**Background**

Engraving and light routing shops run small spindles with automatic tool changers. They need a collet chuck holder that carries a round-shank cutter in an ISO20 spindle. Operators change cutters at the bench with thin spanners. The maker is a small turning and grinding shop.

**Goals**

- Take ER20 collets to ISO 15488, for shanks of 1 to 13 mm. Supply one collet for shanks of 5 to 6 mm.
- Run at 30,000 rpm, balanced to G2.5, with cutter run-out of 0.02 mm at most near the holder.
- Hold 5 N m without slip on the supplied collet's shanks. The spindle gives up to 1 N m.
- Carry a 300 N side force at the holder's front.
- Withstand 10,000 tightenings at up to 28 N m.
- Release a jammed collet without hammering.

**Constraints**

- Volume: 4,000 a year.
- Spindle: 7:24 taper, 22.225 mm at the gauge line, 33 mm long, no drive keys.
- Drawbar: pulls 2 kN on a 9 mm knob with a 6 mm neck. The knob's top stands 12 mm beyond the taper's small end, and its underside slopes at 15 degrees. The connection must bear 5 kN.
- Changer fork: 33 mm flange, rear face 1 mm from the gauge line. Groove centre 5 mm from that line, floor 27 mm across and 2.4 mm wide, mouth 4.5 mm wide.
- Ahead of the flange, everything stays within a 32 mm circle and 38 mm of the gauge line, to reach beside clamps.
- Mass: 210 g at most, without cutter.
- Surroundings: chips, dust and coolant mist. No coolant comes through the spindle.
- The shop can't grind threads. After its hardening furnace it can grind a piece, but not saw or mill it.

# The design

**What the loads ask for**

With no drive keys, friction on the taper carries the torque. The mean taper radius is 8.7 mm and the half angle 8.3 degrees. At a friction of 0.1 the taper holds 0.1 × 2,000 × 8.7 / (0.144 + 0.099) = 7.2 N m, above the 5 N m asked.

The side force tries to tip the holder about the edge of the taper. At the 38 mm limit this is 300 × 38 = 11.4 N m. The drawbar resists with 2,000 × 11.1 = 22 N m, so the taper stays seated. The harder duties are at the front: 28 N m on the nut, repeated 10,000 times, in little room.

**A slim nut on a short nose**

The common ER20 nut is 34 mm across. It breaks the 32 mm circle and adds about 40 g to a holder of about 185 g, which breaks the mass limit too. I take the slim ER20M form: 28 mm across, 19 mm long, on M24 x 1. Users can then buy spare nuts.

The collet's stroke sets the nose length. To close the bore by 1 mm, the collet sinks 0.5 / tan 8° = 3.56 mm into the body. The nut moves another 0.5 / tan 30° = 0.87 mm over the collet, 4.42 mm in all. The nose is 14 mm long. The gap between nut and flange goes from 6.2 mm with the collet open to 1.8 mm with it closed. The plain neck is only 1.5 mm long, so a bought nut threaded to its rear can also run its stroke.

The front face stands 11.2 + 14 + 8 + 1 = 34.2 mm from the gauge line at its farthest.

**Getting a wedged collet out**

An 8 degree cone can hold the collet after the nut is loosened, so the nut must pull it. A separate extractor ring would do this, but it is one more piece to retain at 30,000 rpm. I cut a lip in the nut instead, 1 mm thick, which sits in the collet's groove.

A concentric lip with a 19.8 mm bore fails. The collet's head is 21 mm across open and 20 mm closed, which leaves 0.1 mm of overlap a side. I set the bore 0.7 mm off centre. The high side then overlaps the head by 1.3 mm open and 0.8 mm closed. The collet is hooked on there at a tilt and rocked in. It must spring in by an estimated 0.3 mm a side, still to be tested.

The offset unbalances the nut by about 1.6 g mm. Five dimples in the front face, on the side where the lip is highest, remove as much: 5 × 4.47 mm³ × 0.00785 × 10.5 × 0.88 = 1.6 g mm.

**Where the spanners hold**

Over the rear counterbore the nut's wall is only 1.8 mm, too thin for outside notches. Two opposite slots therefore go further forward, with floors 18 mm apart for a thin, flat spanner. They break into the recess, so the spanner's jaws enter the collet's groove as well. The milling cutter's rounded corners leave a 0.3 mm radius along each side of the floors, where sharp corners would start cracks. At 2.7 mm wide, the slots leave at least 2.2 mm between the collet's head and their rear wall, of which 1.9 mm is flat floor. Jaws up to 1.9 mm thick therefore seat; slots 2.5 mm wide would leave them only 1.7 mm.

The recess is 22 mm across, just clear of the 21 mm head, so the webs between the slots are 3 mm thick there. A 1.5 mm gusset behind the lip backs the slots' rear corners, where the webs thin to 2.1 mm. The nose has a 1 mm chamfer to clear it.

The holding spanner uses two flats in the fork groove, 24 mm across and 3 mm wide. They lie opposite each other for balance. The groove's mouth is 4.5 mm, so the outer 2.1 mm of its sloping walls stays whole and the fork still bears there.

**A stud that can be replaced**

A knob turned on the body would save a joint, but a worn knob would then scrap a ground taper. I use a separate stud on an M8 thread. A pilot with 0.02 mm of play centres it.

The 6 mm neck, fixed by the drawbar, sees 2,000 / 28.3 = 71 MPa. Tightening to 12 N m gives about 12 / (0.2 × 0.008) = 7.5 kN of preload, so the collar stays seated even at 5 kN.

**A collet that closes nearly parallel**

Slits from one end only would close that end and leave the other open. Sixteen slits start from the front and rear in turn, which makes one zigzag spring. Closing by 1 mm takes π × 1 = 3.14 mm from the circumference, and eight open slits of 0.5 mm at each end offer 4 mm. Twelve slits would offer only 3 mm. Each slit ends in the saw's radius and leaves a bridge over the bore, 2.7 mm high at the end face.

**Steels and processes at 4,000 a year**

This volume doesn't repay forging or heading tools, so all four pieces are turned from bar.

- **Body:** 20MnCr5, case-hardened to about 58 HRC. The taper is ground from the nose thread and the collet cone from the taper. A relief at the taper's foot lets the wheel run out. The nose is about 1.5 mm thick under its first full thread, so the case is only 0.5 mm deep before grinding and the threads are painted against carbon.
- **Pull stud:** 20MnCr5, with a hard knob and an uncased, tough thread, blackened.
- **Nut:** 42CrMo4 at about 45 HRC. Lip and slots are milled and the dimples drilled before hardening; seat and outside are ground after it.
- **Collet:** spring steel bar, bought hardened and tempered to about 44 HRC. It never enters our furnace, so a carbide saw can slit it after grinding.

The M24 threads are cut before hardening, with some play. The collet's two cones do the centring.

**Assembly**

There are no bought parts. Screw the stud into the body and tighten it to 12 N m, then check that the taper's small end hasn't swollen. Snap the collet into the nut and screw both onto the nose. Clamp a test pin, measure run-out and check the balance.

**Check against the brief**

- **Spindle, drawbar and fork sizes:** met as drawn. The taper is 7:24, 22.225 mm at the gauge line and 33 mm long. The 9 mm knob stands 12 mm out on a 6 mm neck, with a 15 degree underside. The 33 mm flange starts 1 mm from the gauge line. Its groove is centred 5 mm from that line, 27 mm across and 2.4 to 4.5 mm wide, except at the spanner flats.
- **ER20 collets, 1 to 13 mm shanks:** met. The cavity is 26.5 mm deep and 13.5 mm across at its end. The closed collet stops 2.6 mm short of that depth.
- **Supplied collet, 5 to 6 mm:** met by geometry.
- **Room ahead of the flange:** met, 28 mm across and 34.2 mm at most.
- **Mass:** met, about 185 g of the 210 g allowed.
- **Balance:** to be tested. G2.5 allows 2.5 / 3,142 × 185 = 0.15 g mm for the whole holder. The stud's play alone can use 11 g × 0.01 mm = 0.11 g mm of that. To correct it, weight can be ground from the flange's front face, where nothing seats.
- **Run-out of 0.02 mm:** to be tested. Threads that aren't ground serve as the first grinding datum, which is a risk.
- **5 N m without slip:** the taper meets it at 7.2 N m. At 28 N m and a friction of 0.12 the nut pushes with 28,000 / (1.78 + 2.16) = 7.1 kN. The cone turns this into 7.1 / tan 14.8° = 27 kN of grip. A 5 mm shank then holds about 0.1 × 27,000 × 2.5 = 6.7 N m, less what the collet's own spring takes. To be tested.
- **300 N side force:** met against tipping, 10.3 N m against 22 N m.
- **5 kN on the stud:** met. The neck sees 177 MPa. Adding all 5 kN to the preload gives 12,500 / 31.2 = 401 MPa in the thread relief, well within the quenched core's yield strength of about 700 MPa.
- **Release without hammering:** to be tested. The lip pulls after a fifth of a turn, or about one turn from a 5 mm shank, but it bears on only one side of a closed collet.
- **Chips, dust and mist:** a weak spot. There is no seal, so the collet's slits must be cleaned at each change of cutter. Mist can also rust the bare ground steel, which needs wiping and a film of oil before storage.
- **10,000 tightenings:** to be tested. The slots' inner corners are the weakest place, even with their 0.3 mm radius. A nut with a crack at a slot's end must be replaced. A crack that is overlooked could burst the nut at 30,000 rpm, so before release the test must show no crack after all 10,000 tightenings.

One risk lies in the heat treatment. If the stop-off paint is left out, the thread teeth harden through, so the order to the heat treater asks for it.

design.py (build123d, millimetres) builds the pieces and their assembly, and ends with product, the parts list, where each made piece names the folder of its shop programs. Its other words: bodies: what moves as one, the first standing still; joins: how the copies of a body hold; joints: a tree, each at 0 in the pose drawn; order: each copy with the way it comes from, and how far; show: about six seconds of the product at work; stands: false if it is held, hung or bolted down; mounted: what a wall, door or bench holds; comes_out: pulls right out; part_of: the larger machine; yearly: how many are made in a year; spec: the ratings, loads, sizes and flows of such a product; turn: leaves its place by turning.

FILE: design.py
"""ISO20 holder with an ER20 collet chuck, for a high-speed spindle without drive dogs."""
from math import radians, sqrt, tan

from build123d import *


EDGE, CORNER_R = 0.3, 0.4  # broken and rounded edges

# Collet: ER20 to ISO 15488, z from its face
ER_D, ER_ANGLE, NOSE_ANGLE = 20, 8, 30
COLLET_D, COLLET_L, COLLET_NOSE_L = 21, 31.5, 4.8
COLLET_GROOVE_D, COLLET_GROOVE_W = 17.4, 2.8
COLLET_GAUGE_Z = 11.2  # where the long cone is ER_D across
SHANK_D, COLLAPSE = 6, 1  # the bore closes from 6 to 5 on an h6 cutter shank
SLITS, SLIT_W = 16, 0.5
SAW_D, SLIT_FLOOR_R = 32, 1  # a slit ends in the saw's radius
BRIDGE_H = 3  # what a slit leaves over the bore at its closed end

# Body, z from its nose
GAUGE_D, TAPER, TAPER_L = 22.225, 7 / 24, 33  # ISO20 spindle taper
RELIEF_D, RELIEF_L = 21.9, 1
FLANGE_D, FLANGE_T = 33, 8
GROOVE_D, GROOVE_W, GROOVE_MOUTH = 27, 2.4, 4.5  # for the tool changer's fork
BODY_FLATS, BODY_FLAT_W, BODY_FLAT_R = 24, 3, 0.5  # for the holding spanner
NOSE_D, NOSE_PITCH = 24, 1  # ER20M thread, M24 x 1
NOSE_L, NOSE_LEAD, MOUTH_EDGE = 14, 1, 0.2  # the nut clears the flange by 1.8 with the collet closed
RUN_OUT = 1.5  # plain neck, kept short: an ER20M nut that is threaded to its rear needs 12.2 of thread
CAVITY_D, CAVITY_L, DRILL_POINT = 13.5, 26.5, 140  # end of the ER20 cavity
STUD_THREAD, STUD_PITCH, TAP_DRILL, TAP_L = 8, 1.25, 6.8, 19  # M8 for the pull stud
PILOT_D, PILOT_BORE_L = 8.5, 3.5  # H7, centres the stud

# Pull stud for an ISO20 drawbar, z from the collar's seat
STUD_H = 12
KNOB_D, KNOB_H, KNOB_LEAD, KNOB_LEAD_ANGLE, KNOB_GRIP_ANGLE = 9, 2.8, 1.8, 30, 15
NECK_D, NECK_FOOT_R, NECK_TOP_R = 6, 1.2, 0.5
COLLAR_D, COLLAR_H, STUD_FLATS = 11.5, 3.5, 10
PILOT_L, PILOT_PLAY = 3, 0.02
STUD_RELIEF_D, STUD_RELIEF_L, STUD_SHANK_L = 6.3, 2.8, 16  # tightened to 12 N m, for 7.5 kN of preload

# Nut: ER20M, z from its face
NUT_D, NUT_L, NUT_CHAMFER = 28, 19, 0.5
NUT_LEAD, NUT_LEAD_ANGLE = 3.3, 30
SLOT_FLATS = 18  # for the ER20MS spanner, with jaws up to 1.9 thick
SLOT_Z, SLOT_W, SLOT_R = 4.5, 2.7, 0.3  # rounded inner corners, with flat floor left for the jaw behind the collet's head
RECESS_D, RECESS_Z = 22, 4
MOUTH_D = 16
LIP_D, LIP_OFFSET, LIP_T = 19.8, 0.7, 1  # off-centre lip: the collet springs past it, and is drawn out by it
LIP_PLAY, LIP_ROOT = 0.2, 1.5  # behind the seated collet's head; a gusset that backs the slots' rear corners and clears the nose's chamfer
NUT_RELIEF_D, NUT_RELIEF_L, NUT_COUNTERBORE_L = 24.4, 2.5, 1
DIMPLES, DIMPLE_D, DIMPLE_DEPTH = 5, 2, 1.3  # in the face, they balance the lip's 1.6 g mm
DIMPLE_CIRCLE, DIMPLE_STEP = 21, 20  # diameter, and degrees from one to the next

# How the spanner flats of the screwed pieces stand about the axis
BODY_TURN, STUD_TURN, NUT_TURN = -27, -21, 6


def slope(angle):
    return tan(radians(angle))


def nose_r(z):
    """Radius of the collet's 30 degree nose, and of its seat in the nut."""
    return COLLET_D / 2 - (COLLET_NOSE_L - z) * slope(NOSE_ANGLE)


def cone_r(z):
    """Radius of the collet's 8 degree cone."""
    return ER_D / 2 - (z - COLLET_GAUGE_Z) * slope(ER_ANGLE)


FLANGE_TOP = NOSE_L + FLANGE_T
GROOVE_Z = NOSE_L + FLANGE_T / 2
GAUGE_Z = FLANGE_TOP + RELIEF_L
RELIEF_TOP = GAUGE_Z - (GAUGE_D - RELIEF_D) / 2
BODY_L = GAUGE_Z + TAPER_L
SMALL_D = GAUGE_D - TAPER * TAPER_L
CONE_L = (ER_D - CAVITY_D) / 2 / slope(ER_ANGLE)
CROWN_D = KNOB_D - 2 * KNOB_LEAD * slope(KNOB_LEAD_ANGLE)
KNOB_Z = STUD_H - KNOB_H
NECK_TOP = KNOB_Z - (KNOB_D - NECK_D) / 2 * slope(KNOB_GRIP_ANGLE)
STUD_THREAD_TOP = -PILOT_L - STUD_RELIEF_L
STUD_LEAD = (STUD_THREAD - STUD_RELIEF_D) / 2
NUT_FACE_D = NUT_D - 2 * NUT_LEAD * slope(NUT_LEAD_ANGLE)
SEAT_Z = (MOUTH_D / 2 - nose_r(0)) / slope(NOSE_ANGLE)
LIP_Z = COLLET_NOSE_L + LIP_PLAY
LIP_TOP = LIP_Z + LIP_T
DIMPLE_POINT = DIMPLE_D / 2 / slope(DRILL_POINT / 2)
DIMPLE_START = 90 - (DIMPLES - 1) * DIMPLE_STEP / 2
NUT_THREAD_FROM, NUT_THREAD_TO = LIP_TOP + NUT_RELIEF_L, NUT_L - NUT_COUNTERBORE_L
COLLET_CONE_Z = COLLET_NOSE_L + COLLET_GROOVE_W
# From a slit's closed end back to the centre of its radius
SAW_STOP = sqrt((SAW_D / 2) ** 2 - (SAW_D / 2 + SLIT_FLOOR_R - SHANK_D / 2 - BRIDGE_H) ** 2)
# The nut's travel from the seated collet, which sinks into both cones as it closes
TIGHTEN = COLLAPSE / 2 * (1 / slope(ER_ANGLE) + 1 / slope(NOSE_ANGLE))
UNSCREW = COLLET_L - COLLET_GAUGE_Z
# Where the lip stands highest, and the tilt at which the collet passes it
LIP_SIDE, HOOK_ANGLE = Vector(0, 1, 0).rotate(Axis.Z, NUT_TURN), 6


def corners(sketch, *places):
    """The corners of a half section that lie at these (radius, z)."""
    return [sketch.vertices().sort_by_distance(place)[0] for place in places]


def make_body():
    rim, floor, relief = FLANGE_D / 2, GROOVE_D / 2, RELIEF_D / 2
    passage_z = CAVITY_L + (CAVITY_D - TAP_DRILL) / 2 / slope(DRILL_POINT / 2)
    with BuildPart() as body:
        with BuildSketch(Plane.XZ) as half:
            Polygon(
                # nose and flange
                (ER_D / 2, 0), (NOSE_D / 2, 0), (NOSE_D / 2, NOSE_L),
                (rim, NOSE_L), (rim, GROOVE_Z - GROOVE_MOUTH / 2), (floor, GROOVE_Z - GROOVE_W / 2),
                (floor, GROOVE_Z + GROOVE_W / 2), (rim, GROOVE_Z + GROOVE_MOUTH / 2), (rim, FLANGE_TOP),
                # relief and spindle taper
                (relief, FLANGE_TOP), (relief, RELIEF_TOP), (GAUGE_D / 2, GAUGE_Z), (SMALL_D / 2, BODY_L),
                # stud seat
                (PILOT_D / 2, BODY_L), (PILOT_D / 2, BODY_L - PILOT_BORE_L),
                (STUD_THREAD / 2, BODY_L - PILOT_BORE_L), (STUD_THREAD / 2, BODY_L - TAP_L),
                # passage and collet cavity
                (TAP_DRILL / 2, BODY_L - TAP_L), (TAP_DRILL / 2, passage_z),
                (CAVITY_D / 2, CAVITY_L), (CAVITY_D / 2, CONE_L), align=None)
            chamfer(corners(half, (NOSE_D / 2, 0)), NOSE_LEAD)
            chamfer(corners(half, (ER_D / 2, 0)), MOUTH_EDGE)
            chamfer(corners(half, (SMALL_D / 2, BODY_L), (PILOT_D / 2, BODY_L)), EDGE)
            fillet(corners(half, (NOSE_D / 2, NOSE_L), (rim, NOSE_L), (rim, FLANGE_TOP), (relief, FLANGE_TOP)), CORNER_R)
        revolve(axis=Axis.Z)
        with BuildSketch(Plane.YZ.shift_origin((0, 0, GROOVE_Z))), PolarLocations(BODY_FLATS / 2, 2):
            RectangleRounded(rim, BODY_FLAT_W, BODY_FLAT_R, align=(Align.MIN, Align.CENTER))
        extrude(amount=rim, both=True, mode=Mode.SUBTRACT)
    return body.part


def make_pull_stud():
    pilot, relief, thread = (PILOT_D - PILOT_PLAY) / 2, STUD_RELIEF_D / 2, STUD_THREAD / 2
    collar, neck, knob = COLLAR_D / 2, NECK_D / 2, KNOB_D / 2
    with BuildPart() as stud:
        with BuildSketch(Plane.XZ) as half:
            Polygon(
                # thread, relief and pilot
                (0, -STUD_SHANK_L), (thread, -STUD_SHANK_L), (thread, STUD_THREAD_TOP),
                (relief, STUD_THREAD_TOP + STUD_LEAD), (relief, -PILOT_L), (pilot, -PILOT_L), (pilot, 0),
                # collar, neck and knob
                (collar, 0), (collar, COLLAR_H), (neck, COLLAR_H), (neck, NECK_TOP), (knob, KNOB_Z),
                (knob, STUD_H - KNOB_LEAD), (CROWN_D / 2, STUD_H), (0, STUD_H), align=None)
            chamfer(corners(half, (thread, -STUD_SHANK_L)), STUD_LEAD)
            chamfer(corners(half, (collar, 0), (collar, COLLAR_H), (pilot, -PILOT_L)), EDGE)
            fillet(corners(half, (neck, COLLAR_H)), NECK_FOOT_R)
            fillet(corners(half, (neck, NECK_TOP)), NECK_TOP_R)
            fillet(corners(half, (CROWN_D / 2, STUD_H), (relief, -PILOT_L)), CORNER_R)
        revolve(axis=Axis.Z)
        with PolarLocations(STUD_FLATS / 2, 2, start_angle=90):
            Box(collar, COLLAR_D, COLLAR_H, align=(Align.MIN, Align.CENTER, Align.MIN), mode=Mode.SUBTRACT)
    return stud.part


def make_nut():
    outside, relief, recess, thread, mouth = NUT_D / 2, NUT_RELIEF_D / 2, RECESS_D / 2, NOSE_D / 2, MOUTH_D / 2
    with BuildPart() as nut:
        with BuildSketch(Plane.XZ) as half:
            Polygon(
                (mouth, 0), (NUT_FACE_D / 2, 0), (outside, NUT_LEAD), (outside, NUT_L),
                # counterbore, thread and relief
                (relief, NUT_L), (relief, NUT_THREAD_TO), (thread, NUT_THREAD_TO),
                (thread, NUT_THREAD_FROM), (relief, NUT_THREAD_FROM), (relief, LIP_TOP),
                # web for the lip, recess and seat
                (mouth, LIP_TOP), (mouth, LIP_Z), (recess, LIP_Z), (recess, RECESS_Z),
                (nose_r(RECESS_Z), RECESS_Z), (mouth, SEAT_Z), align=None)
            chamfer(corners(half, (outside, NUT_L)), NUT_CHAMFER)
            chamfer(corners(half, (relief, NUT_L)), EDGE)
            chamfer(corners(half, (relief, LIP_TOP)), LIP_ROOT)
        revolve(axis=Axis.Z)
        with BuildSketch(Plane.XY.offset(LIP_Z)), Locations((0, -LIP_OFFSET)):
            Circle(LIP_D / 2)
        extrude(amount=LIP_T, mode=Mode.SUBTRACT)
        with BuildSketch(Plane.XZ.shift_origin((0, 0, SLOT_Z + SLOT_W / 2))), PolarLocations(SLOT_FLATS / 2, 2):
            RectangleRounded(outside, SLOT_W, SLOT_R, align=(Align.MIN, Align.CENTER))
        extrude(amount=outside, both=True, mode=Mode.SUBTRACT)
        with PolarLocations(DIMPLE_CIRCLE / 2, DIMPLES, DIMPLE_START, DIMPLES * DIMPLE_STEP):
            Cylinder(DIMPLE_D / 2, DIMPLE_DEPTH, align=None, mode=Mode.SUBTRACT)
            with Locations((0, 0, DIMPLE_DEPTH)):
                Cone(DIMPLE_D / 2, 0, DIMPLE_POINT, align=None, mode=Mode.SUBTRACT)
    return nut.part


def make_collet():
    bore, groove = SHANK_D / 2, COLLET_GROOVE_D / 2
    with BuildPart() as collet:
        with BuildSketch(Plane.XZ) as half:
            Polygon(
                (bore, 0), (nose_r(0), 0), (COLLET_D / 2, COLLET_NOSE_L), (groove, COLLET_NOSE_L),
                (groove, COLLET_CONE_Z), (cone_r(COLLET_CONE_Z), COLLET_CONE_Z),
                (cone_r(COLLET_L), COLLET_L), (bore, COLLET_L), align=None)
            chamfer(corners(half, (bore, 0), (bore, COLLET_L), (cone_r(COLLET_L), COLLET_L)), EDGE)
        revolve(axis=Axis.Z)
        # Slits open to the front and to the rear in turn, so that the collet is one zigzag spring
        for slit in range(SLITS):
            middle = COLLET_L / 2 + (SAW_STOP if slit % 2 else -SAW_STOP)
            with BuildSketch(Plane.XZ.rotated((0, 0, slit * 360 / SLITS))):
                with Locations((SLIT_FLOOR_R + SAW_D / 2, middle)):
                    SlotCenterToCenter(COLLET_L, SAW_D, rotation=90)
            extrude(amount=SLIT_W / 2, both=True, mode=Mode.SUBTRACT)
    return collet.part


if __name__ == "__main__":
    assembly = Compound(children=[
        Location((0, 0, COLLET_GAUGE_Z), (0, 0, BODY_TURN)) * make_body(),  # Body-1
        Location((0, 0, COLLET_GAUGE_Z + BODY_L), (0, 0, STUD_TURN)) * make_pull_stud(),  # Pull stud-1
        Location((0, 0, 0), (0, 0, NUT_TURN)) * make_nut(),  # Nut-1
        Location((0, 0, 0), (0, 0, NUT_TURN)) * make_collet(),  # Collet-1
    ])

product = {
    "name": "ISO20 ER20 collet chuck holder",
    "yearly": 4000,
    "pieces": {
        "Body": {"folder": "body", "material": "case-hardening steel 20MnCr5", "finish": "ground steel", "threads": [
            {"male": True, "d": NOSE_D, "pitch": NOSE_PITCH, "from": [0, 0, 0], "to": [0, 0, NOSE_L - RUN_OUT]},
            {"male": False, "d": STUD_THREAD, "pitch": STUD_PITCH,
             "from": [0, 0, BODY_L - PILOT_BORE_L], "to": [0, 0, BODY_L - TAP_L]}]},
        "Pull stud": {"folder": "pull_stud", "material": "case-hardening steel 20MnCr5", "finish": "blackened steel", "threads": [
            {"male": True, "d": STUD_THREAD, "pitch": STUD_PITCH, "from": [0, 0, -STUD_SHANK_L], "to": [0, 0, STUD_THREAD_TOP]}]},
        "Nut": {"folder": "nut", "material": "alloy steel 42CrMo4", "finish": "ground steel", "threads": [
            {"male": False, "d": NOSE_D, "pitch": NOSE_PITCH, "from": [0, 0, NUT_THREAD_TO], "to": [0, 0, NUT_THREAD_FROM]}]},
        "Collet": {"folder": "collet", "material": "spring steel", "finish": "ground steel"},
    },
    "bodies": {"holder": ["Body-1", "Pull stud-1"], "nut": ["Nut-1", "Collet-1"]},
    # Even tilted, the collet must spring in by 0.3 a side to pass the lip; once seated it stands still while the nut turns
    "joins": [["Collet-1", "Nut-1", "snap"]],
    # Seven turns below 0 the thread lets go, and the nut is drawn straight off until the collet is clear
    "joints": [{"name": "clamp", "type": "screw", "on": "holder", "moves": "nut", "at": [0, 0, 0], "axis": [0, 0, 1],
                "pitch": NOSE_PITCH, "range": [-360 * UNSCREW / NOSE_PITCH, 360 * TIGHTEN / NOSE_PITCH], "comes_out": True}],
    "order": [
        {"put": ["Body-1"]},
        {"put": ["Pull stud-1"], "from": [0, 0, 1], "travel": STUD_SHANK_L + 2},
        # The collet goes in tilted, hooks its groove on the lip and is rocked upright until it clicks
        {"group": "chuck", "steps": [
            {"put": ["Nut-1"]},
            {"put": ["Collet-1"],
             "turn": {"at": LIP_SIDE * COLLET_D / 2 + (0, 0, COLLET_NOSE_L), "axis": Vector(0, 0, 1).cross(LIP_SIDE), "angle": HOOK_ANGLE},
             "path": [LIP_SIDE * -LIP_OFFSET + (0, 0, LIP_OFFSET * slope(HOOK_ANGLE)), [0, 0, NUT_L]]}]},
        {"put": ["@chuck"], "from": [0, 0, -1], "travel": UNSCREW + 2}],
    "show": [{"move": {"clamp": -5400}, "seconds": 2.5}, {"move": {"clamp": 0}, "seconds": 2.5}, {"move": {"clamp": 360}, "seconds": 1}],
    "stands": False,
    "mounted": ["Body-1"],
    "part_of": "CNC engraving spindle",
    "spec": {
        "mates": [["Body-1", "ISO20 holder"], ["Body-1", "ER20M chuck"], ["Nut-1", "ER20M nut"], ["Collet-1", "ER20 collet"]],
        "loads": [{"on": "Pull stud-1", "newtons": 2000, "way": [0, 0, 1], "at": [0, 0, COLLET_GAUGE_Z + BODY_L + KNOB_Z]},
                  {"on": "Collet-1", "newtons": 300, "way": [1, 0, 0], "at": [0, 0, 0]},
                  {"joint": "clamp", "newton_metres": 28}],
        "size": [FLANGE_D, FLANGE_D, COLLET_GAUGE_Z + BODY_L + STUD_H],
        "grams": 185},
}
